To: design team
Subject: kick-off, remote source-loading robot

Well-logging crews still handle radioactive sources with long tongs. We want them out of the dose. Build a radio-controlled wheeled base with two manipulator arms that lifts a source from its shielded can and fits it into the logging tool. Plan on ten a year.

**Arms**
- Each carries 5 kg and reaches at least 900 mm from shoulder to wrist. Work lies 600 to 1,200 mm above the ground.
- At the can, grip parts up to 45 mm across.
- At the logging tool, hold the source holder by its 12 mm neck. The last 250 mm lead through a gap 120 mm wide.
- Customers' own tools mount to ISO 9409-1-50-4-M6.

**Base**
- At most 300 kg in all and 1.4 m long without the arms. It must stand between trailer side boards 900 mm apart and 400 mm high.
- 0.9 m/s on the level, a 10° ramp, turning on the spot, 80 mm ground clearance.
- No tipping on level ground with both loaded arms stretched forward.
- 48 V battery, 4 hours a charge at an average of 550 W.
- Dust and wheel spray must not reach the electrics in the base.

**Operation**
- The operator has no direct view, and must see the work from at least two directions.
- On a stop, or loss of radio or power, every axis stops and holds. Afterwards people must be able to move the machine and free the source without drive power (ISO 10218-1).

We are a small builder of special machines, with our own machining, welding, sheet work, assembly and paint. Regular suppliers cover castings, forgings, plastics, rubber, extrusions, gears, printing, springs and circuit boards.

# The design

**Loads that the job sets**

1. **The stretched lance arm is the worst case.** A 5 kg source at full level stretch loads the shoulder with 5 × 9.81 × (0.880 + 0.534) = 69 N m. With the arm's own weight I estimate 175 N m there, 89 at the elbow and 32 at the wrist, to be confirmed by weighing.

**A narrow body with wide shoulders**

2. **The arms stand on outriggers.** The side boards limit the body to 900 mm, but only up to 400 mm high. Arms on the body's 740 mm wide top would stand at most 564 mm apart. Each shoulder reaches 234 mm from its upright axis, so two turned inward would leave 96 mm between them. The feet would also stand on the roof, which must lift off. Outriggers above the boards put the arms 996 mm apart and leave the roof free.

3. **One cross beam carries both.** It is 80 × 80 × 4 steel tube. An arm stretched sideways gives 175 + 33 × 9.81 × 0.273 = 263 N m at the frame, or about 9 MPa. The section is chosen for stiffness. Dowels at each bolted face from beam to arm foot keep the arm's position after service.

4. **Four fixed wheels, steered by skidding.** A 400 × 114 tyre turned 30° needs 299 mm of width. Beside the 506 mm frame only 197 mm is left. Turning on the spot at 300 kg, evenly spread, and a friction of 0.8 needs at most 0.8 × 300 × 9.81 × 0.285 / (4 × 0.34) × 0.2 = 99 N m a wheel. The drives give 80 rated and 160 peak, so turns must be short. The ramp needs 26 N m.

5. **The battery lies low, behind the arms.** It sits on a tray across the lower rails, 220 mm behind the shoulders. Two stretched arms tip with 2 × 175 = 350 N m. The remaining 185 kg, taken at mid-wheelbase, resists with 185 × 9.81 × 0.285 = 517 N m.

**Holding 5 kg at arm's length**

6. **Six axes, with three parallel pitch axes.** Links of 470 and 410 mm plus a 110 mm wrist offset reach 990 mm with the tool square to the arm. The shoulder axis is 845 mm up, near the middle of the working heights.

7. **Strain wave joints with hollow shafts.** They have almost no backlash, and the harness runs inside. Torques in N m, with motor × ratio × 70%:

| Joint | Needs | Working | Rated / peak |
|---|---|---|---|
| Base | acceleration only on the level | 1.7 × 120 × 0.7 | 140 / 217 |
| Shoulder | 175 | 1.7 × 160 × 0.7 | 190 / 270 |
| Elbow | 89 | 0.9 × 160 × 0.7 | 100 / 150 |
| Wrists | 32 | 0.42 × 120 × 0.7 | 35 / 70 |

The base joint's size 25 hat gear would fall short at the shoulder. A size 32 cup gear fits the same 124 mm barrel, with a slim crossed roller ring round the cup in a 130 mm band. The elbow takes a size 25 cup gear, because the base joint's hat gear is 110 mm across and the elbow's barrel only 106. The upper tube, 85 mm outside and 80 mm in its end seats, sees 175 N m / 13.0 cm³ = 13 MPa before its screw holes. The output bearings must still be checked against the chosen maker's moment ratings.

8. **Every joint has a power-off brake and an absolute encoder.** The arm holds when power fails and knows its angles when it returns.

**Two different hands**

9. **A gripper for the can.** One pinion drives two racks, so the fingers stay centred and open to 50 mm. Force a finger is 3 / 0.009 / 2 = 167 N. With rubber at a friction of 0.5 the pair holds 167 N against the 49 N load.

10. **A lance for the logging tool.** The gripper's tips reach only 194 mm past the last joint, so the wrist itself would have to enter the gap. A 20 mm tube with a pull rod inside puts the actuator behind it. The notch lies 296 mm ahead of the camera hood, and the open jaws span about 98 mm. An 850 N pull closes on the neck with 850 × 15 / 125 = 102 N, twice the load's 49; a pull of 500 N would give only 60. The actuator may weigh no more than 400 g, because any extra weight falls on the wrist. Its screw locks itself.

**Seeing, stopping and staying dry**

11. **Five cameras.** Each outrigger carries a mast camera that looks inward past its own arm. Each tool has a camera, and the nose has one for driving.

12. **Stopping doesn't depend on software.** The stop button or the radio's contact opens a safety relay. It drops two contactors in series and the brake supply, and all sixteen joint and wheel brakes close. A separate rescue battery releases them. A 4 mm hexagon key opens either tool.

13. **A hull inside the shell.** Bonded 1.5 mm sheets close the frame against the wheels, so the side and end panels needn't seal. Those float on rubber washers.

14. **Cables.** The harness runs through beam, outrigger and centre tubes from board to board. The last joint has a slip ring, because it turns ±360°. The others twist their leads. Tool camera leads use an outer hose as far as the forearm.

**Making ten a year**

- Frame: sawn S235 tube and laser-cut plate, MIG-welded in a jig. The beam flanges are machined after welding, so that the arms stand true.
- Joint housings, forearm elbows and outriggers: sand-cast A356, 16 a robot from eight shapes. Patterns suit this number, and the hollow tees would waste much solid stock. Bearing seats and sockets are then milled.
- Flanges, cases, shafts and bearing covers: turned, with related seats cut in one holding where they must run true.
- Shell: 4 mm ABS, vacuum-formed and routed, with open shapes that leave the mould.
- Joint caps, mast heads and hose clips: sintered nylon, which needs no tooling. It also lets the antennas in the mast heads work.
- Jaws, brackets and hull sheets: laser-cut.
- Bought: motors, gears, bearings, brakes, encoders, wheel gearmotors, wheels, battery, drives, computer, radio, cameras, slip rings, seals and fasteners.

**Putting it together**

1. Weld and coat the frame, then bond on its walls and bulkheads.
2. Bolt in the four wheel drives from outside.
3. Fit the belly plate. Lower in battery, clamp bars and the loaded electronics tray.
4. Fit nose, tail and guard, then the outriggers with their masts, the flanks and the wheels.
5. Fit deck, belt rail, roof and hatch.
6. Build each joint aside. Assemble the arms from the foot outward, plugging the harness at each joint.
7. Fit tools and hoses, calibrate, and run cycles with a dummy source.

For service, a joint's cap comes off with three screws. The hatch opens over the electronics.

**Verdict on the brief**

The model below still lacks the longer forearm called for in this table. It must be made before the model's release.

| Target | Verdict |
|---|---|
| 5 kg an arm | Not shown yet: on estimated weights with the load centred in the grip, the shoulder has 190 N m for 175 and the wrist 35 for 32, under 10% in hand. Parts must be weighed and the torques worked out again before release; if they fall short, the arm must get lighter or its joints stronger. To be tested, output bearings included |
| Reach 900 mm | Met with the tool square to the arm: 990; missed with it pointing straight ahead: √(880² + 110²) = 887. A forearm tube 20 mm longer would give 907, but the model doesn't have it: from the stance drawn, the near wrist would then strike roof and side panel as its arm swings, and the far arm's camera the near forearm. Stance, hoses and joint ranges must be worked out for it, and torques and tipping again |
| Heights 600 to 1,200 mm | Met: at 1,200, with the tool square to the arm, the wrist still reaches √(990² − 355²) = 924 mm out |
| Grip 45 mm | Met: 50 |
| 12 mm neck, 250 mm through a 120 mm gap | Sizes met: 296 mm and 98 mm; the jaws close with 102 N against a load of 49 N, to be tested |
| ISO tool face | Met on both arms: screws, 31.5 mm recess, dowel and 63 mm rim. The flange steps down to that rim from the wider wrist, so that tools that centre on the outside fit too |
| 300 kg | Budget 230; a sum of parts suggests about 262; to be weighed |
| 1.4 m long | Met: about 1.23 m |
| 900 mm between boards | Met: 817 over the screw heads |
| 0.9 m/s | Met: 288°/s × 0.2 m = 1.0 m/s |
| 10° ramp | Met on rated torque |
| Turning on the spot | Met on peak torque with the load evenly spread; heating, and turning with stretched arms, to be tested |
| 80 mm clearance | Not shown yet: 93.7 under the screw heads on unloaded tyres, which may sink 13.7 mm at most; their sag at 300 kg must be had from the maker, and the pressure set to suit |
| No tipping | Met by calculation, factor 1.5; to be tested |
| 48 V, 4 h at 550 W | Not assured: 48 × 50 / 550 = 4.4 h on the full rated charge; little reserve for cold or age. The pack's supplier must confirm 2.2 kWh usable when cold and aged, or a larger pack is needed |
| Dust and spray | To be tested |
| Two views | Met by layout; pictures to be tested |
| Stop, hold and release | Provided, but how slowly a freed arm sinks is still open; to be tested |

I accept these trade-offs:
- A joint's brake release lies under its cap, so that no knock can drop an arm. Freeing an arm therefore takes a hexagon key. So that it doesn't fall on whoever frees it, the release button also switches on the three lower transistors of the motor's bridge, which short the windings while it is held; how slowly the arm then sinks has to be worked out and tested, and until then this point stays open.
- Joint ranges are kept by the controller, so a fault there could overtwist a harness. Chafed leads might then keep a brake lifted after a stop, so each drive board except the last joint's itself cuts motor and brake current when its own encoder passes the range. The joint is then brought back by hand. The encoder doesn't count whole turns, so the harness of a joint freed by hand must be checked for twist while its cap is off.
- The battery charges in place, but changing it means lifting out the electronics tray.

design.py (build123d, millimetres) builds the pieces and their assembly, and ends with product, the parts list, where each made piece names the folder of its shop programs. Its other words: bodies: what moves as one, the first standing still; joins: how the copies of a body hold; joints: a tree, each at 0 in the pose drawn; stops: copies that meet at the end of a range; loops: pins that close a linkage; couples: gears, screws, belts and cables; rolls: how it runs on the floor; cables: drawn only; order: each copy with the way it comes from, and how far; show: about six seconds of the product at work; along: threaded on before the wire is fixed; yearly: how many are made in a year; spec: the ratings, loads, sizes and flows of such a product; drives: what moves each axis; tools: tool points with their payload. Part 1 of 5:

FILE: design.py
"""Two-arm wheeled robot that loads radioactive sources into well-logging tools. The nose points to -x."""

import math
from collections import defaultdict
from dataclasses import dataclass
from functools import cache

from build123d import *


# ---------------------------------------------------------------- Fits and fasteners
PITCH = {2: 0.4, 3: 0.5, 4: 0.7, 5: 0.8, 6: 1.0, 8: 1.25, 10: 1.5}  # ISO 261 coarse
CLEAR = {3: 3.4, 4: 4.5, 5: 5.5, 6: 6.6, 8: 9, 10: 11}  # ISO 273 medium
SPOT = {3: 6.5, 4: 8, 5: 10, 6: 11, 8: 15, 10: 18}  # DIN 974 counterbores
HEAD = {2: 3.8, 3: 5.5, 4: 7, 5: 8.5, 6: 10, 8: 13, 10: 16}  # ISO 4762
BUTTON = {3: 5.7, 4: 7.6, 5: 9.5, 6: 10.5}  # ISO 7380
HEX_KEY = {2: 1.5, 3: 2.5, 4: 3, 5: 4, 6: 5, 8: 6, 10: 8}
SUNK, SINK = 2.24, 0.4  # ISO 10642: head diameter over thread, and how far the head lies under the surface
SLIP, BOND, TIGHT, LEAD = 0.06, 0.08, 0.05, 0.5  # on diameter: pilot play, glue line, press fit; lead-in chamfer
REGISTER, SNUG = 0.01, 0.02  # on diameter: a spigot that centres a rotor (H6/g5, gauged); a dowel or encoder hub that is pushed on by hand
FLANGE_HEAD, RIVET_NUT, SLEEVE = 13.6, (9, 14, 6), (6.3, 9)  # for M6: ISO 7380-2 head; rivet nut's body, length and plain bore; spacer sleeve
WIDE_WASHER = (6.4, 18, 1.6)  # ISO 7093 M6
# Screws in metal are set with medium threadlocker. Dowels (m6 in H7) and keys (P9) are drawn at their nominal size

# ---------------------------------------------------------------- Wheels
WHEELBASE, AXLE_Z = 570, 200
TRACK = 680
TYRE_D, TYRE_W, TREAD_BLOCKS = 400, 114, 30
RIM_D, BEAD_D, DISC_Y, DISC_T = 270, 250, 365, 4
WHEEL_PCD, WHEEL_PILOT, HUB_CAP_D, HUB_CAP_H, HUB_CAP_SEAT = 100, 54, 53, 16, 5
VALVE_R, VALVE_ANGLES = 98, (158, -32)  # front, rear
DRIVE_Y, DRIVE_D, MOTOR_D, DRIVE_L, DRIVE_PILOT, DRIVE_PCD = 240, 105, 86, 226, 70, 90
HUB_PILOT, HUB_FLANGE, HUB_FLANGE_T, HUB_PCD, HUB_BARREL = 110, 150, 12, 132, 70
ROLLER, ROLLER_Y = (30, 55, 17), (256, 306)  # ISO 355 32006 tapered rollers
CUP_FIT = 0.06  # interference of the cups in their aluminium housing
HUB_Y, AXLE_COLLAR, AXLE_STUB, STUB_Y, AXLE_END = 335, 38, 22, 202, 370
DRIVE_KEY, HUB_KEY = (6, 6, 32, 222), (8, 7, 25, 352)  # DIN 6885 A: width, height, length, middle

# ---------------------------------------------------------------- Frame
TUBE, TUBE_WALL, TUBE_R, CAP_T = 40, 3, 4, 6
FRAME_X, FRAME_Y = 430, 225
LOW_Z, MID_Z, STAY_Z, SILL_Z, TOP_Z = 120, 280, 390, 250, 616
SIDE_T, END_T, PLATE_Z = 8, 2, (108, 280)
PLUG_WELD, PLUG_WELDS = 6.6, [(s * (FRAME_Y - 7), 0) for s in (-1, 1)]  # holes in an end plate, which the welds fill
HULL_T, HULL_Z, BEAD, HULL_HOLE = 1.5, (284, 612), 4, 28  # the sheets that close the frame; room for a weld; hole for a grommet
TOP_BAR_X = (-330, 380)
BEAM, BEAM_WALL, BEAM_END, BEAM_FLANGE_T = 80, 4, 366, 10
ROOT_D, ROOT_PCD, ROOT_PILOT, DOWEL_SLOT = 148, 128, 64, 10
BELLY_T, BELLY_SCREWS = 3, [(x, y) for x in (-380, -130, 130, 380) for y in (-FRAME_Y, FRAME_Y)]
BATTERY, BATTERY_X, BATTERY_TRAY_T = (340, 380, 155), 45, 3
BATTERY_WINDOW, BATTERY_RIB = (110, 330, 20), 40  # two windows lighten its tray
CLAMP_X, CLAMP_W, CLAMP_T, SHIM_T, PAD_Y = (-80, 200), 40, 6, 5, 140
TRAY, TRAY_X, TRAY_T, TRAY_LIP, MOUNT_Y, MOUNT = (490, 390), 120, 4, 28, 170, (25, 20)

# ---------------------------------------------------------------- Shell
SHELL_T, CORNER_Y, SEAM_Y, SEAM_GAP = 4, 270, 290, 1.5
SHELL = [  # inside of the panels: z, nose x, tail x, half width
    (190, -502, 470, 401), (250, -521, 498, 401), (300, -533, 529, 401), (345, -543, 561, 401), (375, -552, 571, 401),
    (405, -552, 571, 401), (435, -546, 562, 401), (465, -503, 551, 395), (495, -484, 538, 386), (525, -472, 525, 381),
    (560, -469, 523, 381), (630, -469, 523, 381), (660, -455, 509, 367)]
NOSE_EDGE, TAIL_EDGE, LOBE_EDGE, LOBE_R, SHELL_TOP = 250, 262, 204, 55, 651
ARCH_R, ARCH_Z = 212, 193
BELT_X, BELT_Y, BELT_W, BELT_H, BELT_WALL = (-458, 512), 370, 20, 40, 2
ROOF_T, ROOF_TOP, HATCH_X, HATCH_D, HATCH_OPEN, HATCH_PCD = 4, 729, 165, 256, 200, 228
COLLAR_H, LID_T = 12, 6
ROOF_HOLE = 12  # round each sleeve, so that the roof can grow with heat
LID_GROOVE = (198, 218)  # for the hatch's gasket
GUARD_T, GUARD_BAR, GUARD_BARS = 6, 25, [(-634, 290), (-632, 235)]
GUARD_SCREWS = [(-392, 230), (-392, 166)]
DAMPER, DAMPER_GAP, PANEL_HOLE = (24, 3), 2.5, 10.5  # rubber washers under the panels
TAIL_FITTINGS, FITTING_Z, FITTING_D = {"Stop button": 180, "Charge socket": 40, "Release switch": -40, "Release button": -110}, 575, 22  # IEC 60947-5-1 22.5 holes
FITTING_DEPTH = {"Stop button": 48, "Charge socket": 30, "Release switch": 52, "Release button": 40, "Driving camera": 36}
ISOLATOR_Y, ISOLATOR_Z, ISOLATOR_D, ISOLATOR_GAP = 110, 555, 46, 2  # it stands on the tail's bulkhead, and its body passes the panel
ISOLATOR_FLANGE, ISOLATOR_PITCH, ISOLATOR_L, ISOLATOR_BACK, KNOB = (68, 5), 54, 73, 10, (40, 12, 16)
STUD_PITCH, STUD_L, LUG, BOOT = 28, 16, (14, 2.5, 34, 10), (20, 17)  # two M8 studs; DIN 46235 lug: width, thickness, length, barrel

# ---------------------------------------------------------------- Outriggers and masts
ARM_X, BEAM_Z = -175, 556
RING_D, RING_FACE = 166, 396
ELBOW_D, ELBOW_R, ELBOW_WALL, ELBOW_BORE, ELBOW_END, ELBOW_PCD = 114, 102, 6, 68, 22, 92
PLINTH_D, PLINTH_T = 176, 14
DOWEL, DOWEL_SEAT = (8, 16), 10  # two at each bolted face from the beam to the arm's foot; the depth of their seats in the elbow
MAST_D, MAST_WALL, MAST_R, MAST_SEAT, MAST_BOSS, MAST_BOSS_X = 54, 4, 81, 60, 66, (58, 84)
MAST_ROOT, MAST_STEP = 70, 64  # the boss as cast, and where its machined end begins
MAST_RUN, MAST_BEND, MAST_RISE = 62, 84, 198
MAST_HEAD, MAST_HEAD_WALL = (78, 70, 62), 3
ANTENNA, ANTENNA_Y = (2, 14, 44), 10  # inside each head, on its rear wall
LENS_YAW, LENS_DIP, LENS_WELL = 35, 21, 34  # the camera looks inward past its own arm, and down at the work


# ---------------------------------------------------------------- Arms
@dataclass(frozen=True)
class Size:
    """One size of joint. z runs from the seam at its output to its cap, +x into the side neck."""

    name: str
    barrel: float
    neck_z: float
    neck_x: float
    length: float
    seam: tuple  # height of the cap's seam at the neck, and opposite
    series: int  # of the strain wave gear
    ratio: int
    gear: float  # the bore that leads to it
    spline: float
    outer_pcd: float
    inner_pcd: float
    gear_screw: int
    outer_screw: float
    inner_screw: float
    spline_z: float  # each _z is where that part ends
    wall_z: float
    stator: tuple  # outside, bore, length
    rotor_bore: float
    case: float
    brake: tuple  # outside, length
    plug_l: float
    radial: tuple  # thread, length
    motor_lead: float  # three stranded wires, laid up

    neck = property(lambda s: s.barrel - 4)
    plug = property(lambda s: s.gear - 8)
    collar = property(lambda s: s.gear - 5)
    cup = property(lambda s: 2.5 * s.series)
    spring_z = property(lambda s: s.wall_z - BALLS[2] - 1)
    snout_z = property(lambda s: s.spring_z - 1.5 - SHAFT_SEAL[2])
    stator_z = property(lambda s: s.wall_z + s.stator[2])
    case_z = property(lambda s: s.stator_z + 3)
    shield_z = property(lambda s: s.case_z + 7)
    brake_z = property(lambda s: s.shield_z + s.brake[1])
    shaft_z = property(lambda s: s.brake_z + 0.5 + MOTOR_HUB)
    tube_z = property(lambda s: s.shaft_z + OUTPUT_HUB)
    board_z = property(lambda s: s.tube_z + RING_LIP + AIR_GAP + HEAD_T + HEAD_STAND)
    board_r = property(lambda s: s.barrel / 2 - HOUSING_WALL - 1.5)
    post_r = property(lambda s: (s.case + s.stator[0]) / 4)
    post = property(lambda s: s.board_z - s.shield_z - BRAKE_FLANGE)
    slant = property(lambda s: math.degrees(math.atan2(s.seam[0] - s.seam[1], s.barrel)))


@dataclass(frozen=True)
class Hat(Size):
    """With a hat-type gear, which brings its output bearing. The flexspline stands, and the circular spline is the output."""

    skip: int  # 1: a screw in each hole of the gear; 2: in every other
    bearing_z: float
    brim_z: float
    shoulder_z: float

    rear = property(lambda s: s.name)
    face_z = property(lambda s: NOSE_Z)
    hub = property(lambda s: (SEAL_Z, s.spline_z + 7))
    ledge_z = property(lambda s: s.shoulder_z + 3.5 * s.gear_screw)
    outer_thread = property(lambda s: max(3 * s.gear_screw, s.spline_z + s.outer_screw + 1.5 - s.shoulder_z))
    brim_bore = property(lambda s: s.outer_pcd - 9)


@dataclass(frozen=True)
class Cup(Size):
    """With a cup-type gear, a size larger in the same barrel, and a slim output bearing round its cup. The circular spline stands, and the flexspline is the output."""

    rear: str  # the size whose motor, brake, board, centre tube and cap it takes
    spline_t: float
    boss: tuple  # of the flexspline: outside, bore, thickness, thread
    floor_z: float  # where the boss lies on the output flange
    snout: float

    face_z = property(lambda s: RACE_Z[0] - 1)
    hub = property(lambda s: (s.plate_z + s.boss[3] + 2, s.snout_z - 1))
    ledge_z = property(lambda s: s.spline_z - s.spline_t + s.outer_screw + 1)
    plate_z = property(lambda s: s.floor_z + s.boss[2] + PLATE_T)
    nose_z = property(lambda s: s.plate_z - 1)
    race = property(lambda s: (s.gear - 10, s.gear + 6))
    band = property(lambda s: s.gear + 20)
    room = property(lambda s: s.gear - 24)  # what the gear's maker asks round the cup
    rim = property(lambda s: s.case + 15)


LARGE = Hat("large", 124, 70, 82, 152, (136, 94), 25, 120, 110, 85, 102, 77, 4, 40, 35, 14, 43, (76, 52, 40), 40, 92, (72, 19), 16, (5, 20), 3.6, 1, 35, 38, 44)
SHOULDER = Cup("shoulder", 124, 70, 82, 152, (136, 94), 32, 160, 110, 110, 100, 40, 5, 25, 20, 39, 43, (76, 52, 40), 40, 92, (72, 19), 16, (5, 20), 3.6, "large", 14, (52, 26, 3.2, 8), -3, 44)
MEDIUM = Cup("medium", 106, 60, 72, 140, (118, 88), 25, 160, 90, 85, 75, 30, 4, 20, 20, 34, 45, (60, 41, 34), 32, 74, (56, 14), 16, (5, 20), 3, "medium", 10, (40, 20, 3, 6), 0, 38)
SMALL = Hat("small", 88, 52, 58, 118, (100, 77), 17, 120, 80, 60, 74, 54, 3, 30, 25, 11.5, 35, (50, 35, 24), 28, 64, (47, 12), 13, (4, 12), 3, 2, 27.5, 30, 35)
BALLS, BALL_SEAT = (25, 37, 7), 25.01  # ISO 15 6805 on a k5 seat
GEAR_HOLES, CUP_HOLES, RADIAL_SCREWS = (12, 16), (16, 8), 8  # outer and inner circle of a hat and a cup gear; screws round a spigot
RACE_Z, RACE_SCREWS, NIP, HUB_RING_T = (7, 15), 12, 0.2, 2.5  # crossed roller rings RA10008 and RA8008; the gap that lets a ring clamp them
BAND_Z, BAND_SPOT = 17, (6, 3.2)  # the barrel is thicker round that bearing, for its screws
PLATE_T, RIM_T, CUP_WALL, CAST_STOCK = 4, 4, 0.7, 2.5  # pressure plate in the cup; the motor case's rim
NOSE_Z, FLANGE_Z, SEAL_Z, HOUSING_WALL, BLEND = 1, 4, 5, 4.5, 4
SHAFT_BORE, SHAFT_END, SHAFT_FLATS, SHAFT_TIP, SHAFT_STEP = 17, 24, 22, 21, 28
CENTRE_TUBE, BUSH, CLOCK_PIN, CLOCK_Z = (16, 13, -3), (18, 8), (3, 6), 3.5
JOURNAL, BUSH_BORE = 14.98, 15.2  # the tube's turned end, and the bush before it is pressed in and closes to 15.1
SHAFT_SEAL, SNOUT_D, SNOUT_BORE = (25, 32, 4), 40, 30  # lip seal between gear and motor, and the boss that holds it
BRAKE_FLANGE, TOP_POST, POST_ANGLE, LEAD_SLOT = 3, 10, 90, 5
BOARD_T, BOARD_BORE, CABLE_BORE, BUSH_FLANGE = 1.6, 15, 12, (18, 1)
MOTOR_RING, OUTPUT_RING, MOTOR_HUB, OUTPUT_HUB, RING_LIP, RING_SCREW = (32, 42), 28, 3.5, 4, 0.5, (2, 4)  # the encoder's two rings
HEAD_D, HEAD_PCD, HEAD_T, HEAD_STAND, AIR_GAP, HEAD_PLUG = (17, 48), 44, 2, 3, 0.5, (0, 14)  # its read head
SLIP_RING = (12.2, 20)  # capsule: diameter, length
PLUGS = {"Feed plug": (29, 15.5, 8.3), "Power plug": (22, 10.2, 5.2), "Motor plug": (22, 12, 5.2), "Signal plug": (8.3, 9.9, 4.8)}  # XT60, XT30, MR30 and PH, mated: length from the pins, width, height
PLUG_PINS = {"Feed plug": (2, 7.2, 2.7), "Power plug": (2, 5, 1.9), "Motor plug": (3, 3.5, 1.9), "Signal plug": (4, 2, 0.75)}  # count, pitch, hole
BRAKE_PLUG, BRAKE_PLUG_ANGLE, MOTOR_PLUG_AT = (4.3, 5.8, 7.3), 190, (-13, -29)  # GH, mated
CAP_WALL, CAP_R, CAP_CROWN, GASKET_T, GASKET_GAP = 3, 12, 3, 3, 2
FOOT_H, FOOT_PCD, FOOT_PILOT, FOOT_SEAT, FOOT_POCKET = 103, 150, 120, 14, 18
UPPER_ARM, FOREARM = 470, 410
UPPER_TUBE, FORE_TUBE, LINK_WALL, LINK_PLUG, LINK_SCREWS = (85, 5), (65, 4), 3, 24, 6  # diameter, thread
ELBOW_Z, ELBOW_X, ELBOW_DOME = 48, 66, 42
HOSE_D, HOSE_GRIP, CLIP_W, CLIP_WALL, CLIP_LIFT = 22, 21.5, 16, 4, 18
LEAD_HOLE, LEAD_Z = 12, 185  # where the video lead enters the forearm; its M8 plug passes the hole

# ---------------------------------------------------------------- Tools; z runs outward from the last seam
ISO_PCD, ISO_PILOT, ISO_RIM, ISO_DOWEL, FLANGE_L = 50, 31.5, 63, 6, 28  # ISO 9409-1-50-4-M6
BRACKET_T, ADAPTER_L, TOOL_D, TOOL_BORE, TOOL_END, TOOL_FRONT = 6, 17, 72, 66, 122, 8
LEAD_OUT = (58.5, 195)  # height and angle at which the video lead leaves the barrel
OVERRIDE, OVERRIDE_KEY, OVERRIDE_HOLE = (72, 90), 4, 8  # the same for the hexagon socket by which the tool is opened by hand
MOTOR_PILOT, MOTOR_PCD, TOOL_PCD, TOOL_ANGLE, BARREL_ANGLE, TOOL_DOWEL = 22, 31, 56, 60, 120, (3, 8)
GUIDE, GUIDE_FLOOR, RACK, PINION_TEETH, MODULE, STROKE, OPENING, COVER_T = (94, 58), 4, (54, 12), 18, 1, 25, 12, 2
RACK_PLAY = 0.2  # beside each rack, and under the cover
PINION_BORE, PINION_KEY = 6, (2, 4)  # DIN 6885 keyway: width, and its top from the axis
FINGER_W, FINGER_L, FINGER_Y, FINGER_FOOT, FINGER_SCREWS, GRIP_PAD = 16, 56, 15, 8, (4, 12), (16, 40, 2)
GRIP_CAMERA, LANCE_CAMERA, HOOD_L = (30, 42), (74, 138), 22
GRIP_LUG, LANCE_LUG, LAMP_LUG, LAMP = (92, 26, 0), (77, 44, 0), (114, 26, 100), (34, 42)  # a lug: distance of what it carries from the axis, width, angle
CONE_END, CONE_NOSE, LANCE, LANCE_HEAD, LANCE_SOCKET, JAW_NOTCH, JAW_LIP = 172, 32, (20, 12), (46, 300, 378), 24, 482, 8.8
LANCE_SEAT, HEAD_SINK, OVERTRAVEL = LANCE[0] + BOND, 5, 1  # the tube's bonded seats; its screws in the head; what the actuator can pull beyond the shut jaws
JAW_T, JAW_SLOT, JAW_PIVOT, JAW_BORE, JAW_SWING, CLEVIS_D, JAW_SCREWS = 8, 8.3, (15, 357), 6.1, 20, 16, [(-15, 346), (-15, 368)]

POSE = {"near": (-111, -133, -71, -12, -39, -95), "far": (94, 124, 118, 45, 89, -60)}
SIDES = {"near": -1, "far": 1}

# ---------------------------------------------------------------- Sizes that follow
FRAME_FACE = FRAME_Y + TUBE / 2
SIDE_FACE = FRAME_FACE + SIDE_T
FRAME_TOP = TOP_Z + TUBE / 2
DECK_TOP = FRAME_TOP + HULL_T
BELT_TOP = DECK_TOP + BELT_H
RAIL_SLEEVE = BELT_H + GASKET_GAP + ROOF_T
ARM_Y, ARM_Z = RING_FACE + ELBOW_R, BEAM_Z + ELBOW_R + PLINTH_T
BELT_SCREWS = [*((x, s * (BELT_Y - BELT_W / 2)) for x in TOP_BAR_X for s in (-1, 1)),
               *((x, s * FRAME_Y) for x in (BELT_X[0] + BELT_W / 2, BELT_X[1] - BELT_W / 2) for s in (-1, 1))]
UPPER_NOSE, UPPER_TAIL, UPPER_FLANK = SHELL[-2][1:]
LOWER_NOSE, LOWER_TAIL, LOWER_FLANK = SHELL[5][1:]
BATTERY_Z = LOW_Z + TUBE / 2 + BATTERY_TRAY_T
MID_TOP = MID_Z + TUBE / 2
CLAMP_Z = MID_TOP + SHIM_T
TRAY_Z = CLAMP_Z + CLAMP_T + MOUNT[1]
BARREL_Z = FLANGE_L + BRACKET_T + 5
UP, DOWN = (Align.CENTER, Align.CENTER, Align.MIN), (Align.CENTER, Align.CENTER, Align.MAX)


# ================================================================ Sketches and holes that many pieces use
def polar(r, angle):
    return r * math.cos(math.radians(angle)), r * math.sin(math.radians(angle))


def outline(corners, plane=Plane.XY):
    """A sketch through (u, v) corners; a third number rounds that corner."""
    with BuildSketch(plane) as sketch:
        Polygon(*(c[:2] for c in corners), align=None)
        for u, v, r in (c for c in corners if len(c) > 2):
            fillet(sketch.vertices().sort_by_distance((u, v, 0))[0], r)
    return sketch.sketch


def half_section(*corners):
    """The section of a round piece through (diameter, z) corners; a third number chamfers the corner, or rounds it if negative."""
    points, out = [Vector(c[0] / 2, c[1]) for c in corners], []
    for k, (corner, p) in enumerate(zip(corners, points)):
        edge = corner[2] if len(corner) > 2 else 0
        if edge > 0:
            out += [tuple(p + (q - p).normalized() * edge)[:2] for q in (points[k - 1], points[(k + 1) % len(points)])]
        else:
            out.append((p.X, p.Y, -edge) if edge else (p.X, p.Y))
    return outline(out, Plane.XZ)


def ring_section(bore, outside, z0, z1, edge=0):
    return half_section((bore, z0), (outside, z0, edge), (outside, z1, edge), (bore, z1))


def circle_of(r, z, count, start=0, under=False):
    """Places on a bolt circle; their z points out of the face that is drilled."""
    return [Rot(0, 0, start + k * 360 / count) * Pos(r, 0, z) * Rot(180 * under, 0, 0) for k in range(count)]


def around(d, z, count, start=None):
    """Places on the outside of a barrel, their z pointing outward."""
    start = 180 / count if start is None else start
    return [Rot(0, 0, start + k * 360 / count) * Pos(d / 2, 0, z) * Rot(0, 90, 0) for k in range(count)]


def drilled(places, d, depth):
    with Locations(*(at * Pos(0, 0, -depth) for at in places)):
        Cylinder(d / 2, depth + LEAD, align=UP, mode=Mode.SUBTRACT)


def tapped(places, m, depth):
    """A blind thread, with its core hole three pitches deeper."""
    drilled(places, m, depth)
    drilled(places, round(m - PITCH[m], 1), depth + 3 * PITCH[m])


def counterbored(places, m, sink, depth):
    drilled(places, SPOT[m], sink)
    drilled(places, CLEAR[m], depth)


def countersunk(places, m, depth):
    mouth = SUNK * m / 2 + SINK + LEAD
    drilled(places, CLEAR[m], depth)
    with Locations(*(at * Pos(0, 0, LEAD) for at in places)):
        Cone(CLEAR[m] / 2, mouth, mouth - CLEAR[m] / 2, align=DOWN, mode=Mode.SUBTRACT)


# ================================================================ Joint pieces
def neck_frame(x, z):
    """The end face of a side neck, its z pointing outward."""
    return Pos(x, 0, z) * Rot(0, 90, 0)


def seam_plane(s):
    return Plane(Pos(0, 0, sum(s.seam) / 2) * Rot(0, -s.slant, 0))


def outer_holes(s, z, under=False):
    return circle_of(s.outer_pcd / 2, z, GEAR_HOLES[0], 180 / GEAR_HOLES[0], under)


def inner_holes(s, z, under=False):
    """Those that take a screw lie between the radial screws."""
    return circle_of(s.inner_pcd / 2, z, GEAR_HOLES[1], (2 - s.skip) * 180 / GEAR_HOLES[1], under)


def socket_screws(s, outside, mouth):
    """The radial screws of a socket; the z of its mouth points out of it."""
    return [mouth * at for at in around(outside, -s.plug_l / 2, RADIAL_SCREWS)]


def socket(s, outside, mouth):
    """The bore that takes a joint's output flange, with the slot for its clocking pin and the countersinks."""
    bore = half_section((0, 0), (s.plug + 2 * LEAD, 0), (s.plug, -LEAD), (s.plug, -s.plug_l - 0.5), (0, -s.plug_l - 0.5))
    revolve(mouth * bore, Axis.Z.located(mouth), mode=Mode.SUBTRACT)
    with BuildSketch(Plane(mouth)) as slot:
        with Locations((s.plug / 2, 0)):
            SlotOverall(6, CLOCK_PIN[0] + 0.1)
    extrude(slot.sketch, -CLOCK_Z - 2, mode=Mode.SUBTRACT)
    countersunk(socket_screws(s, outside, mouth), s.radial[0], (outside - s.plug) / 2 + 1)


def link_plug_d(link):
    return link[0] - 2 * LINK_WALL + 1


def link_bore(link):
    return link_plug_d(link) - 16


def link_screws(d, mouth):
    return [mouth * at for at in around(d, LINK_PLUG / 2, LINK_SCREWS)]


def link_plug(link, mouth):
    """The spigot that a link tube slides over, tapped for its screws."""
    d = link_plug_d(link) - SLIP
    revolve(mouth * half_section((link_bore(link), 0), (d, 0), (d, LINK_PLUG, LEAD), (link_bore(link), LINK_PLUG)), Axis.Z.located(mouth))
    drilled(link_screws(d, mouth), link[1], 9)


def tee(barrel, neck_d, neck_x, neck_z):
    """A barrel, given by its half section, with a side neck blended into it."""
    with BuildPart() as part:
        revolve(Rot(0, 0, 180) * barrel, Axis.Z)
        with Locations(neck_frame(neck_x, neck_z)):
            Cylinder(neck_d / 2, neck_x, align=DOWN)
        fillet(part.edges().filter_by(GeomType.BSPLINE), BLEND)
    return part.part


def hat_bore(s, stock=0):
    """From the gear's bore over the ledge to the room round the motor, as (diameter, z) corners; stock: as cast."""
    wide, ledge = s.barrel - 2 * HOUSING_WALL, s.case + 3
    return [(s.gear - 2 * stock, s.shoulder_z - stock, -3 * bool(stock)), (ledge, s.shoulder_z - stock), (ledge, s.ledge_z), (wide, s.ledge_z + (wide - ledge) / 2)]


def cup_bore(s):
    """The same for a cup gear: seat of the output bearing, register of the circular spline, and behind it the pilot and face for the motor."""
    front, cast = s.spline_z - s.spline_t, s.ledge_z + CAST_STOCK
    return [(s.race[1], RACE_Z[1]), (s.gear + 1, RACE_Z[1]), (s.gear + 1, front), (s.spline, front), (s.spline, s.spline_z), (s.room, s.spline_z), (s.room, s.ledge_z),
            (s.rim + 1, s.ledge_z), (s.rim + 1, cast), (s.barrel - 2 * HOUSING_WALL, cast, -2)]


def housing_room(s, neck_bore, bore, ends, neck_end):
    """What is hollow: the bore through its corners, on to the cap, and the way into the neck."""
    wide, z = bore[-1][:2]
    with BuildPart() as room:
        with Locations(neck_frame(neck_end, s.neck_z)):
            Cylinder(neck_bore / 2, neck_end, align=DOWN)
        Cylinder(s.barrel / 2 - 1, z + 2, align=UP, mode=Mode.SUBTRACT)
        revolve(half_section((0, ends[0]), (bore[0][0], ends[0]), *bore, (wide, ends[1]), (0, ends[1])), Axis.Z)
    return room.part


def band_section(s, start):
    return half_section((0, start), (s.band, start), (s.band, BAND_Z), (s.barrel - 2, BAND_Z + 4), (0, BAND_Z + 4))


def spline_holes(s, z, under=False):
    return circle_of(s.outer_pcd / 2, z, CUP_HOLES[0], 180 / CUP_HOLES[0], under)


def boss_holes(s, z):
    return circle_of(s.inner_pcd / 2, z, CUP_HOLES[1])


def rim_screws(s, z, under=False):
    return circle_of(s.rim / 2 - 4, z, 4, 45, under)


def band_screws(s, z):
    return circle_of(s.band / 2 - 4, z, RACE_SCREWS, 180 / RACE_SCREWS, under=True)


def hub_screws(s, z):
    return circle_of((s.room + s.race[0]) / 4, z, RACE_SCREWS, 180 / RACE_SCREWS)


def neck_sizes(s, link):
    """Outside and cored bore of a housing's neck: for a link tube, or a socket for the next joint."""
    return (link[0], link_bore(link)) if link else (s.neck, s.plug - 5)


def make_housing(s, link=None):
    """T-shaped joint housing, sand-cast and machined."""
    neck_d, neck_bore = neck_sizes(s, link)
    mouth, top = neck_frame(s.neck_x, s.neck_z), s.seam[0] + 1
    with BuildPart() as housing:
        add(tee(ring_section(0, s.barrel, s.face_z, top), neck_d, s.neck_x, s.neck_z))
        if isinstance(s, Cup):
            revolve(band_section(s, s.face_z), Axis.Z)
            add(housing_room(s, neck_bore, cup_bore(s), (0, top + 1), s.neck_x + 1), mode=Mode.SUBTRACT)
            mouth_d = s.race[1]
            revolve(half_section((0, s.face_z), (mouth_d + 2 * LEAD, s.face_z), (mouth_d, s.face_z + LEAD), (0, s.face_z + LEAD)), Axis.Z, mode=Mode.SUBTRACT)
            tapped(band_screws(s, s.face_z), 3, 7)
            drilled(spline_holes(s, s.spline_z, under=True), s.gear_screw, s.ledge_z - s.spline_z)
            drilled(rim_screws(s, s.ledge_z), 3, s.ledge_z - s.spline_z)
        else:
            chamfer(housing.edges().sort_by(Axis.Z)[0], 1)
            add(housing_room(s, neck_bore, hat_bore(s), (0, top + 1), s.neck_x + 1), mode=Mode.SUBTRACT)
            revolve(half_section((0, NOSE_Z), (s.gear + 2 + 2 * LEAD, NOSE_Z), (s.gear + 2, NOSE_Z + LEAD), (s.gear + 2, SEAL_Z), (0, SEAL_Z)), Axis.Z, mode=Mode.SUBTRACT)
            tapped(outer_holes(s, s.shoulder_z, under=True)[::s.skip], s.gear_screw, s.outer_thread)
        split(bisect_by=seam_plane(s), keep=Keep.BOTTOM)
        if link:
            link_plug(link, mouth)
        else:
            socket(s, neck_d, mouth)
    return housing.part


def elbow_section(d, *foot):
    """A barrel that ends in a half sphere, from the (diameter, z) corners of its open end."""
    with BuildSketch(Plane.XZ) as section:
        with BuildLine():
            wall = Polyline((0, ELBOW_DOME + d / 2), (0, foot[0][1]), *((w / 2, z) for w, z in foot), (d / 2, ELBOW_DOME))
            RadiusArc(wall @ 0, wall @ 1, d / 2)
        make_face()
    return section.sketch


def elbow_room(start, neck_end):
    with BuildPart() as room:
        wide = MEDIUM.barrel - 2 * HOUSING_WALL - 1
        revolve(elbow_section(wide, (MEDIUM.plug - 5, start), (MEDIUM.plug - 5, MEDIUM.plug_l + 3), (wide, MEDIUM.plug_l + 14)), Axis.Z)
        with Locations(neck_frame(neck_end, ELBOW_Z)):
            Cylinder(link_bore(FORE_TUBE) / 2, neck_end, align=DOWN)
    return room.part


def make_forearm_elbow():
    """Takes the third joint's output and turns it into the forearm."""
    with BuildPart() as elbow:
        add(tee(elbow_section(MEDIUM.barrel, (MEDIUM.barrel, 0)), FORE_TUBE[0], ELBOW_X, ELBOW_Z))
        chamfer(elbow.edges().sort_by(Axis.Z)[0], 1)
        add(elbow_room(-1, ELBOW_X + 1), mode=Mode.SUBTRACT)
        socket(MEDIUM, MEDIUM.barrel, Rot(180, 0, 0))
        link_plug(FORE_TUBE, neck_frame(ELBOW_X, ELBOW_Z))
    return elbow.part


def cap_seat(s):
    return s.board_z + BOARD_T + TOP_POST


def cap_section(s, inset):
    d, top = s.barrel - 2 * inset, s.length - inset
    with BuildSketch(Plane.XZ) as section:
        with BuildLine():
            Polyline((0, top), (0, s.seam[1] - 5), (d / 2, s.seam[1] - 5), (d / 2, top - CAP_CROWN))
            TangentArc((0, top), (d / 2, top - CAP_CROWN), tangent=(1, 0))
        make_face()
        fillet(section.vertices().sort_by_distance((d / 2, top, 0))[0], CAP_R - inset)
    return section.sketch


def make_cap(s):
    """Crowned cap with a slanted rim; its three pillars stand on the board's posts."""
    with BuildPart() as cap:
        revolve(cap_section(s, 0), Axis.Z)
        revolve(cap_section(s, CAP_WALL), Axis.Z, mode=Mode.SUBTRACT)
        split(bisect_by=seam_plane(s).offset(GASKET_GAP), keep=Keep.TOP)
        with Locations(*circle_of(s.post_r, cap_seat(s), 3, POST_ANGLE)):
            Cylinder(5, s.length - CAP_CROWN - 0.5 - cap_seat(s), align=UP)
        counterbored(circle_of(s.post_r, s.length, 3, POST_ANGLE), 3, s.length - cap_seat(s) - 4, s.length - cap_seat(s))
    return cap.part


def make_gasket(s):
    """Closed-cell foam against dust; the cap squeezes it by a third."""
    with BuildPart() as gasket:
        with BuildSketch():
            for r, mode in ((s.barrel / 2 - 0.3, Mode.ADD), (s.barrel / 2 - HOUSING_WALL, Mode.SUBTRACT)):
                Ellipse(r / math.cos(math.radians(s.slant)), r, mode=mode)
        extrude(amount=GASKET_T)
    return gasket.part


def inner_seat(s):
    """Where the heads of the output screws bear."""
    return s.spline_z + 2.5 * s.gear_screw - s.inner_screw


def spigot_holes(s):
    """The threads of the radial screws, and the clocking pin's seat."""
    plug = s.plug - SLIP
    tapped(around(plug, -s.plug_l / 2, RADIAL_SCREWS), s.radial[0], s.radial[1] - (s.neck - s.plug) / 2 + 1.5)
    drilled(around(plug, -CLOCK_Z, 1, 0), CLOCK_PIN[0], CLOCK_PIN[1] - 2)


def make_output_flange(s):
    """Turns with the circular spline; its spigot carries the next link."""
    plug, dish, (tube, tube_bore, tube_z) = s.plug - SLIP, s.inner_pcd - 15, CENTRE_TUBE
    with BuildPart() as flange:
        revolve(half_section((dish, -s.plug_l, LEAD), (plug, -s.plug_l, LEAD), (plug, 0), (s.collar, 0), (s.collar, FLANGE_Z + 2, LEAD), (s.spline, FLANGE_Z + 2, LEAD), (s.spline, FLANGE_Z),
                             (tube + BOND, FLANGE_Z, LEAD), (tube + BOND, tube_z), (tube_bore, tube_z), (tube_bore, tube_z - 2, LEAD), (dish, tube_z - 2)), Axis.Z)
        counterbored(inner_holes(s, -s.plug_l, under=True)[::s.skip], s.gear_screw, s.plug_l + inner_seat(s), s.plug_l + FLANGE_Z)
        spigot_holes(s)
    return flange.part


def make_cup_flange(s):
    """The output of a cup gear. Its hub runs in the crossed roller ring, its nose centres the flexspline, and its spigot carries the next link."""
    plug, hub, nose, (tube, tube_bore, tube_z) = s.plug - SLIP, s.race[0] - REGISTER, s.boss[1] - REGISTER, CENTRE_TUBE
    hub_z = RACE_Z[1] - NIP
    with BuildPart() as flange:
        revolve(half_section((tube_bore, -s.plug_l, -3), (plug, -s.plug_l, LEAD), (plug, 0), (s.collar, 0, LEAD), (s.collar, RACE_Z[0]), (hub, RACE_Z[0]), (hub, hub_z, LEAD), (s.room, hub_z),
                             (s.room, s.floor_z), (nose, s.floor_z), (nose, s.nose_z, LEAD), (tube + BOND, s.nose_z, LEAD), (tube + BOND, tube_z), (tube_bore, tube_z)), Axis.Z)
        drilled(boss_holes(s, s.floor_z), s.boss[3], s.floor_z + s.plug_l)
        tapped(hub_screws(s, hub_z), 3, 7)
        spigot_holes(s)
    return flange.part


def make_bearing_cover(s):
    """Clamps the outer ring of the crossed rollers into the housing, and holds the seal."""
    seat, spigot, back = s.gear + 2, s.race[1] - SLIP, s.face_z - NIP
    with BuildPart() as cover:
        revolve(half_section((seat, NOSE_Z, LEAD), (s.band, NOSE_Z, LEAD), (s.band, back), (spigot, back), (spigot, RACE_Z[0], 0.3), (s.gear, RACE_Z[0]), (s.gear, SEAL_Z), (seat, SEAL_Z)), Axis.Z)
        drilled(band_screws(s, NOSE_Z), *BAND_SPOT)
        drilled(band_screws(s, NOSE_Z), CLEAR[3], back - NOSE_Z)
    return cover.part


def make_hub_ring(s):
    """Clamps the inner ring of the crossed rollers on the flange's hub."""
    with BuildPart() as ring:
        revolve(ring_section(s.room, s.collar, 0, HUB_RING_T), Axis.Z)
        drilled(hub_screws(s, HUB_RING_T), CLEAR[3], HUB_RING_T)
    return ring.part


def make_pressure_plate(s):
    """Lies under the screw heads in the cup; it is no wider than the boss, so that the diaphragm can flex."""
    outside, bore, _, m = s.boss
    with BuildPart() as plate:
        revolve(ring_section(bore + 0.1, outside, 0, PLATE_T, 0.3), Axis.Z)
        drilled(boss_holes(s, PLATE_T), CLEAR[m], PLATE_T)
    return plate.part


def make_centre_tube(s):
    """Shields the harness from the rotor shaft, and brings the output angle to the rear, where it is turned for the bush."""
    (d, bore, start), journal = CENTRE_TUBE, s.shaft_z - BUSH[1] - 2
    with BuildPart() as tube:
        revolve(half_section((bore, start, 0.3), (d, start, 0.3), (d, journal), (JOURNAL, journal + 1), (JOURNAL, s.tube_z, 0.3), (bore, s.tube_z, 0.3)), Axis.Z)
    return tube.part


def make_motor_case(s):
    """The snout holds the seal that keeps the gear's grease from motor and brake. Before a hat gear its spigot centres it in the brim, and its rim is free of the housing.
    Before a cup gear it goes in from the rear, and its spigot centres it in the housing's ledge."""
    d, seal_z = s.stator[0], s.snout_z + SHAFT_SEAL[2]
    if isinstance(s, Cup):
        snout, spigot, spigot_z, rim, rim_z = s.snout, s.room - REGISTER, s.spline_z + 1, s.rim, (s.ledge_z, s.ledge_z + RIM_T)
        holes, clear = rim_screws(s, rim_z[0], under=True), CLEAR[3]
    else:
        snout, spigot, spigot_z, rim, rim_z = SNOUT_D, s.brim_bore - REGISTER, s.bearing_z + 1.2, s.gear - 0.4, (s.brim_z, s.shoulder_z)
        holes, clear = outer_holes(s, rim_z[0], under=True)[::s.skip], CLEAR[s.gear_screw]
    with BuildPart() as case:
        revolve(half_section((SHAFT_SEAL[1], s.snout_z, LEAD), (snout, s.snout_z, LEAD), (snout, spigot_z), (spigot, spigot_z, 0.3), (spigot, rim_z[0]), (rim, rim_z[0], LEAD), (rim, rim_z[1], LEAD),
                             (s.case, rim_z[1]), (s.case, s.case_z, LEAD), (d, s.case_z, LEAD), (d, s.wall_z), (BALLS[1], s.wall_z, LEAD), (BALLS[1], s.spring_z),
                             (SNOUT_BORE, s.spring_z), (SNOUT_BORE, seal_z), (SHAFT_SEAL[1], seal_z)), Axis.Z)
        drilled(holes, clear, rim_z[1] - rim_z[0])
        tapped(circle_of(s.post_r, s.case_z, 3), 3, 7)
    return case.part


def lead_radii(s):
    """Where the motor lead leaves the stator's rear face, and where it rises beside the brake."""
    return s.stator[0] / 2 - LEAD_SLOT / 2, max(s.brake[0] / 2 + 4, channel_r(SMALL))


def lead_angle(s):
    """It rises in line with its plug."""
    return math.degrees(math.asin(MOTOR_PLUG_AT[1] / lead_radii(s)[1]))


def lead_slot(s, r, z):
    """Open to the rim, so that the lead is laid in with its plug on."""
    with BuildSketch(Plane.XY.offset(z)) as slot:
        with Locations(Rot(0, 0, lead_angle(s)) * Pos(r + 10, 0)):
            SlotCenterToCenter(20, LEAD_SLOT)
    return slot.sketch


def make_end_shield(s):
    """The rear bearing is bonded in; it locates the shaft."""
    pilot, seat = s.stator[0] - REGISTER, BALLS[1] + 2 * REGISTER
    with BuildPart() as shield:
        revolve(half_section((seat, s.case_z - 2, LEAD), (pilot, s.case_z - 2, LEAD), (pilot, s.case_z), (s.case, s.case_z), (s.case, s.shield_z, 0.3), (32, s.shield_z),
                             (32, s.case_z - 2 + BALLS[2]), (seat, s.case_z - 2 + BALLS[2])), Axis.Z)
        drilled(circle_of(s.post_r, s.shield_z, 3), CLEAR[3], s.shield_z - s.case_z)
        drilled(circle_of(s.post_r, s.shield_z, 3, POST_ANGLE), 3, s.shield_z - s.case_z)
        extrude(lead_slot(s, lead_radii(s)[0], s.stator_z), s.shield_z - s.stator_z, mode=Mode.SUBTRACT)
    return shield.part


def make_rotor_shaft(s):
    """Hollow shaft: wave generator, two bearings, rotor, two flats for the brake, encoder ring."""
    seat, front, rear, end = s.rotor_bore - BOND, s.wall_z, s.case_z - 2, s.shaft_z
    steps = [(SHAFT_END + TIGHT, s.hub[0], LEAD), (SHAFT_END + TIGHT, s.hub[1]), (BALL_SEAT, s.hub[1] + 0.5), (BALL_SEAT, front), (SHAFT_STEP, front), (SHAFT_STEP, front + 2),
             (seat + 3, front + 2), (seat + 3, front + 4), (seat, front + 4)]
    steps += [(seat, rear - 2, LEAD), (SHAFT_STEP, rear - 2), (SHAFT_STEP, rear)] if seat > SHAFT_STEP else [(seat, rear, 0.3)]
    steps += [(BALL_SEAT, rear), (BALL_SEAT, s.shield_z - 1.5), (SHAFT_END, s.shield_z - 1), (SHAFT_END, s.brake_z + 0.5, 0.3), (SHAFT_TIP - SNUG, s.brake_z + 0.5), (SHAFT_TIP - SNUG, end, 0.3)]
    with BuildPart() as shaft:
        revolve(half_section((SHAFT_BORE, s.hub[0]), *steps, (BUSH[0], end, 0.3), (BUSH[0], end - BUSH[1]), (SHAFT_BORE, end - BUSH[1])), Axis.Z)
        with Locations(*circle_of(SHAFT_FLATS / 2 + 2, s.shield_z + 1, 2)):
            Box(4, SHAFT_END, s.brake[1], align=UP, mode=Mode.SUBTRACT)
    return shaft.part


def channel_r(s):
    """The middle of the cable way between motor case and housing."""
    return (s.case + 1 + s.barrel - 2 * HOUSING_WALL) / 4


def board_plugs(s):
    """The right-angle connectors on a drive board: piece, middle of its pins, and the way in which its leads leave."""
    r = channel_r(s)
    return {"axial power": ("Feed plug", polar(s.board_r - 5, 130), -50) if s.rear == LARGE.name else ("Power plug", polar(s.board_r - 3, 130), -50), "axial signal": ("Signal plug", polar(s.board_r - 5, 168), -12),
            "side power": ("Power plug", (r - 23, 23), -45), "side signal": ("Signal plug", (r - 21, -1), 0), "motor": ("Motor plug", MOTOR_PLUG_AT, 0)}


def brake_plug_at(s):
    return polar(s.board_r - 5, BRAKE_PLUG_ANGLE)


def board_outline(s):
    """A flat lets the harness past, and a corner the motor lead."""
    x, y = polar(lead_radii(s)[1], lead_angle(s))
    with BuildSketch() as edge:
        Circle(s.board_r)
        with Locations((channel_r(s) - 6, 0)):
            Rectangle(s.barrel, s.barrel, align=(Align.MIN, Align.CENTER), mode=Mode.SUBTRACT)
        with Locations((x - 8, y + 3)):
            RectangleRounded(s.barrel, s.barrel, 2, align=(Align.MIN, Align.MAX), mode=Mode.SUBTRACT)
    return edge.sketch


def make_drive_board(s):
    """Servo drive of one joint; the encoder's read head is plugged and screwed on underneath."""
    with BuildPart() as board:
        with BuildSketch():
            add(board_outline(s))
            Circle(BOARD_BORE / 2, mode=Mode.SUBTRACT)
            for r, hole in ((s.post_r, 3.2), (HEAD_PCD / 2, 2.2)):
                with PolarLocations(r, 3, POST_ANGLE):
                    Circle(hole / 2, mode=Mode.SUBTRACT)
            for piece, pins, angle in board_plugs(s).values():
                count, pitch, hole = PLUG_PINS[piece]
                with Locations(Pos(*pins) * Rot(0, 0, angle)), GridLocations(0, pitch, 1, count):
                    Circle(hole / 2, mode=Mode.SUBTRACT)
        extrude(amount=BOARD_T)
    return board.part


# ---------------------------------------------------------------- Bought parts of a joint
def race(s, play):
    """The vee of the crossed rollers, from the output side to the motor side."""
    d, z = (s.spline + s.gear) / 2 - 8 + play, (s.spline_z + s.bearing_z) / 2
    return [(d, z - 3), (d + 5, z), (d, z + 3)]


def make_outer_ring(s):
    vee = race(s, 0.3)
    with BuildPart() as ring:
        revolve(half_section((vee[0][0], s.spline_z + 0.5), *vee, (vee[0][0], s.bearing_z), (s.gear - SLIP, s.bearing_z), (s.gear - SLIP, s.spline_z + 0.5)), Axis.Z)
        drilled(outer_holes(s, s.bearing_z), CLEAR[s.gear_screw], s.bearing_z)
    return ring.part


def make_inner_ring(s):
    vee = race(s, 0)
    with BuildPart() as ring:
        revolve(half_section((vee[0][0], s.spline_z), *vee, (vee[0][0], s.bearing_z - 1), (s.cup + 3, s.bearing_z - 1), (s.cup + 3, s.spline_z)), Axis.Z)
        drilled(inner_holes(s, s.spline_z, under=True), s.gear_screw, 3 * s.gear_screw + 1)
    return ring.part


def make_circular_spline(s):
    with BuildPart() as spline:
        revolve(ring_section(s.cup + 0.3, s.spline - SLIP, FLANGE_Z, s.spline_z), Axis.Z)
        drilled(inner_holes(s, s.spline_z), CLEAR[s.gear_screw], s.spline_z)
    return spline.part


def make_flexspline(s):
    boss = s.brim_bore
    with BuildPart() as hat:
        revolve(half_section((s.cup - 1.4, SEAL_Z), (s.cup, SEAL_Z), (s.cup, s.bearing_z), (s.gear - SLIP, s.bearing_z), (s.gear - SLIP, s.brim_z), (boss, s.brim_z), (boss, s.bearing_z + 0.7), (s.cup - 1.4, s.bearing_z + 0.7)), Axis.Z)
        drilled(outer_holes(s, s.brim_z), CLEAR[s.gear_screw], s.brim_z - s.bearing_z)
    return hat.part


def make_wave_generator(s):
    with BuildPart() as cam:
        revolve(half_section((SHAFT_END, SEAL_Z), (s.cup - 1.7, SEAL_Z), (s.cup - 1.7, s.spline_z + 1), (SHAFT_END + 7, s.spline_z + 1), (SHAFT_END + 7, s.spline_z + 7), (SHAFT_END, s.spline_z + 7)), Axis.Z)
    return cam.part


def make_slim_ring(s, outer):
    """One ring of the crossed rollers round a cup gear; the rollers are drawn as a vee on the inner ring."""
    (z0, z1), d = RACE_Z, sum(s.race) / 2 - 1.5 + 0.3 * outer
    vee = [(d, z0), (d, (z0 + z1) / 2 - 2), (d + 4, (z0 + z1) / 2), (d, (z0 + z1) / 2 + 2), (d, z1)]
    with BuildPart() as ring:
        revolve(half_section(*vee, (s.race[outer], z1, LEAD), (s.race[outer], z0, LEAD)), Axis.Z)
    return ring.part


def make_cup_spline(s):
    with BuildPart() as spline:
        revolve(ring_section(s.cup + 0.3, s.spline - REGISTER, s.spline_z - s.spline_t, s.spline_z, 0.3), Axis.Z)
        drilled(spline_holes(s, s.spline_z), CLEAR[s.gear_screw], s.spline_t)
    return spline.part


def make_cup(s):
    (outside, bore, thick, m), inside = s.boss, s.cup - 2 * CUP_WALL
    top = s.floor_z + thick
    with BuildPart() as cup:
        revolve(half_section((bore, s.floor_z), (outside, s.floor_z), (outside, top - CUP_WALL), (s.cup, top - CUP_WALL), (s.cup, s.spline_z), (inside, s.spline_z), (inside, top), (bore, top)), Axis.Z)
        drilled(boss_holes(s, top), CLEAR[m], thick)
    return cup.part


def make_dished_generator(s):
    """Hollow behind, for the motor's snout."""
    (z0, z1), front, d = s.hub, s.spline_z - s.spline_t + 1, s.cup - 1.7
    with BuildPart() as cam:
        revolve(half_section((SHAFT_END, z0), (SHAFT_END + 7, z0), (SHAFT_END + 7, front - 2), (s.snout + 8, front - 2), (s.snout + 8, front), (d, front), (d, s.spline_z), (s.snout + 2, s.spline_z), (s.snout + 2, z1), (SHAFT_END, z1)), Axis.Z)
    return cam.part


def make_ring(bore, outside, z0, z1, edge=0):
    """Any plain bought ring: stator, rotor, bearing ring, seal, bush, washer."""
    with BuildPart() as ring:
        revolve(ring_section(bore, outside, z0, z1, edge), Axis.Z)
    return ring.part


def make_bearing_ring(outer):
    """ISO 15 6805; the row of balls is drawn as a bead on the inner ring."""
    (bore, outside, width), play = BALLS, 0.1 * outer
    with BuildPart() as ring:
        revolve(ring_section(29.3, outside, 0, width, 0.3) if outer else ring_section(bore, 28.8, 0, width), Axis.Z)
        with Locations((0, 0, width / 2)):
            Torus(14.5, 0.8 + play, mode=Mode.SUBTRACT if outer else Mode.ADD)
    return ring.part


def make_stator(s):
    return make_ring(s.stator[1], s.stator[0] - BOND, s.wall_z, s.stator_z, 1)


def make_rotor(s):
    return make_ring(s.rotor_bore, s.stator[1] - 1, s.wall_z + 4, s.stator_z - 3)

def make_brake(s):
    d, z = s.brake[0], s.shield_z
    with BuildPart() as brake:
        revolve(half_section((31, z), (s.case, z), (s.case, z + BRAKE_FLANGE), (d, z + BRAKE_FLANGE), (d, s.brake_z), (31, s.brake_z), (31, z + 4.2), (d - 6, z + 4.2), (d - 6, z + 2), (31, z + 2)), Axis.Z)
        drilled(circle_of(s.post_r, z + BRAKE_FLANGE, 3, POST_ANGLE), CLEAR[3], BRAKE_FLANGE)
        drilled(circle_of(s.post_r + 0.5, z + BRAKE_FLANGE, 3), 8.5, BRAKE_FLANGE)
        extrude(lead_slot(s, (d + LEAD_SLOT) / 2 + 0.2, z), BRAKE_FLANGE, mode=Mode.SUBTRACT)
    return brake.part


def make_brake_disc(s):
    z = s.shield_z
    with BuildPart() as disc:
        revolve(half_section((0, z + 1.2), (30, z + 1.2), (30, z + 2.2), (s.brake[0] - 8, z + 2.2), (s.brake[0] - 8, z + 4), (30, z + 4), (30, z + 9), (0, z + 9)), Axis.Z)
        with BuildSketch(Plane.XY.offset(z)):
            Circle(SHAFT_END / 2 + 0.04)
            Rectangle(SHAFT_FLATS + 0.08, SHAFT_END + 1, mode=Mode.INTERSECT)
        extrude(amount=10, mode=Mode.SUBTRACT)
    return disc.part


def ring_screw(d):
    """The place of an encoder ring's set screw on a diameter; it faces away from the neck, where the housing is lowest."""
    return around(d, MOTOR_HUB / 2, 1, 180)


def make_motor_ring():
    """It stops on the rear shoulder of the shaft. A hole in its rim lets the key through to the output ring's screw."""
    (bore, d), top = MOTOR_RING, MOTOR_HUB + OUTPUT_HUB + RING_LIP
    with BuildPart() as ring:
        revolve(half_section((SHAFT_TIP, 0), (d, 0), (d, top), (bore, top), (bore, MOTOR_HUB), (SHAFT_TIP, MOTOR_HUB)), Axis.Z)
        drilled(ring_screw(d), RING_SCREW[0], (d - SHAFT_TIP) / 2 + 1)
        drilled([Pos(0, 0, top - OUTPUT_HUB) * ring_screw(d)[0]], 2.5, (d - bore) / 2 + 1)
    return ring.part


def make_output_ring():
    """Its lip stops on the end of the centre tube."""
    bore, seat = JOURNAL + SNUG, OUTPUT_HUB - RING_LIP
    with BuildPart() as ring:
        revolve(half_section((bore, 0), (OUTPUT_RING, 0), (OUTPUT_RING, OUTPUT_HUB), (CENTRE_TUBE[1], OUTPUT_HUB), (CENTRE_TUBE[1], seat), (bore, seat)), Axis.Z)
        drilled(ring_screw(OUTPUT_RING), RING_SCREW[0], (OUTPUT_RING - bore) / 2 + 0.5)
    return ring.part


def head_screws(z):
    return circle_of(HEAD_PCD / 2, z, 3, POST_ANGLE)


def make_read_head():
    """Coils for both rings on one disc; it hangs under z = 0 on three standoffs."""
    with BuildPart() as head:
        revolve(ring_section(*HEAD_D, -HEAD_STAND - HEAD_T, -HEAD_STAND), Axis.Z)
        with Locations(*head_screws(0)):
            Cylinder(1.9, HEAD_STAND, align=DOWN)
        drilled(head_screws(0), 2, HEAD_STAND + HEAD_T)
    return head.part


def make_plug(name):
    """A socket with its plug in; the leads leave along +x."""
    count, pitch, hole = PLUG_PINS[name]
    with BuildPart() as plug:
        Box(*PLUGS[name], align=(Align.MIN, Align.CENTER, Align.MIN))
        chamfer(plug.edges().filter_by(Axis.X).group_by(Axis.Y)[-1], 1)
        with Locations((0, 0, -BOARD_T - 1)), GridLocations(0, pitch, 1, count):
            Cylinder(hole / 2 - 0.1, BOARD_T + 4, align=UP)
    return plug.part


def make_brake_plug():
    with BuildPart() as plug:
        Box(*BRAKE_PLUG, align=DOWN)
    return plug.part


def make_board_grommet():
    """Keeps the harness off the edge of the board's hole."""
    d, high = BUSH_FLANGE
    with BuildPart() as grommet:
        revolve(half_section((CABLE_BORE, high, -1), (d, high), (d, 0), (BOARD_BORE, 0), (BOARD_BORE, -BOARD_T - 0.1), (BOARD_BORE + 1, -BOARD_T - 0.1), (BOARD_BORE - 1, -BOARD_T - 2), (CABLE_BORE, -BOARD_T - 2)), Axis.Z)
    return grommet.part


def make_slip_ring():
    """The board's grommet grips the capsule, which hangs below z = 0 in the centre tube."""
    d, length = SLIP_RING
    with BuildPart() as case:
        revolve(half_section((0, 0), (d, 0), (d, -length, LEAD), (5.1, -length), (5.1, 2 - length), (8.1, 2 - length), (8.1, -2), (0, -2)), Axis.Z)
    return case.part


def make_slip_ring_rotor():
    """Its ribbed collar is pushed into the centre tube, which turns it."""
    end, collar = -SLIP_RING[1], CENTRE_TUBE[1] + 0.1
    with BuildPart() as rotor:
        revolve(half_section((0, -2.1), (8, -2.1), (8, end + 2.1), (5, end + 2.1), (5, end - 1), (collar, end - 1), (collar, end - 8, LEAD), (0, end - 8)), Axis.Z)
    return rotor.part


def make_post(length, stud):
    """M3 hexagon standoff, male below and female above."""
    with BuildPart() as post:
        with BuildSketch():
            RegularPolygon(2.75, 6, major_radius=False)
        extrude(amount=length)
        Cylinder(1.5, stud, align=DOWN)
        drilled([Pos(0, 0, length)], 3, 7)
    return post.part


# ================================================================ Links
def make_arm_foot():
    with BuildPart() as foot:
        revolve(half_section((FOOT_PILOT, 0, LEAD), (PLINTH_D - 2, 0, LEAD), (PLINTH_D - 2, FOOT_SEAT + 2), (LARGE.neck, FOOT_H - 20), (LARGE.neck, FOOT_H, 1),
                             (LARGE.plug - 6, FOOT_H), (LARGE.plug - 6, FOOT_H - 25), (FOOT_PILOT, FOOT_H - 55)), Axis.Z)
        socket(LARGE, LARGE.neck, Pos(0, 0, FOOT_H))
        with BuildSketch(Plane.XY.offset(FOOT_SEAT)):
            with PolarLocations(FOOT_PCD / 2 + 10, 4, 45):
                SlotCenterToCenter(20, FOOT_POCKET)
        extrude(amount=FOOT_H, mode=Mode.SUBTRACT)
        drilled(circle_of(FOOT_PCD / 2, FOOT_SEAT, 4, 45), CLEAR[8], FOOT_SEAT)
        drilled(circle_of(FOOT_PCD / 2, 0, 2, under=True), 8.1, 10)
    return foot.part


def link_length(link):
    return UPPER_ARM - SHOULDER.neck_x - MEDIUM.neck_x if link is UPPER_TUBE else FOREARM - ELBOW_X - SMALL.neck_x


def link_ends(link):
    return Pos(0, 0, 0), Pos(0, 0, link_length(link)) * Rot(0, 180, 0)


FOREARM_PORT = around(FORE_TUBE[0], LEAD_Z, 1, 0)[0]


def make_link_tube(link):
    d, seat, length, bore = link[0], link_plug_d(link), link_length(link), link[0] - 2 * LINK_WALL
    with BuildPart() as tube:
        revolve(half_section((seat, 0, LEAD), (d, 0, 0.3), (d, length, 0.3), (seat, length, LEAD), (seat, length - LINK_PLUG - 1), (bore, length - LINK_PLUG - 1), (bore, LINK_PLUG + 1), (seat, LINK_PLUG + 1)), Axis.Z)
        drilled([at for end in link_ends(link) for at in link_screws(d, end)], link[1] + 0.2, LINK_WALL + 1)
        if link is FORE_TUBE:
            drilled([FOREARM_PORT], LEAD_HOLE, LINK_WALL + 1)
    return tube.part
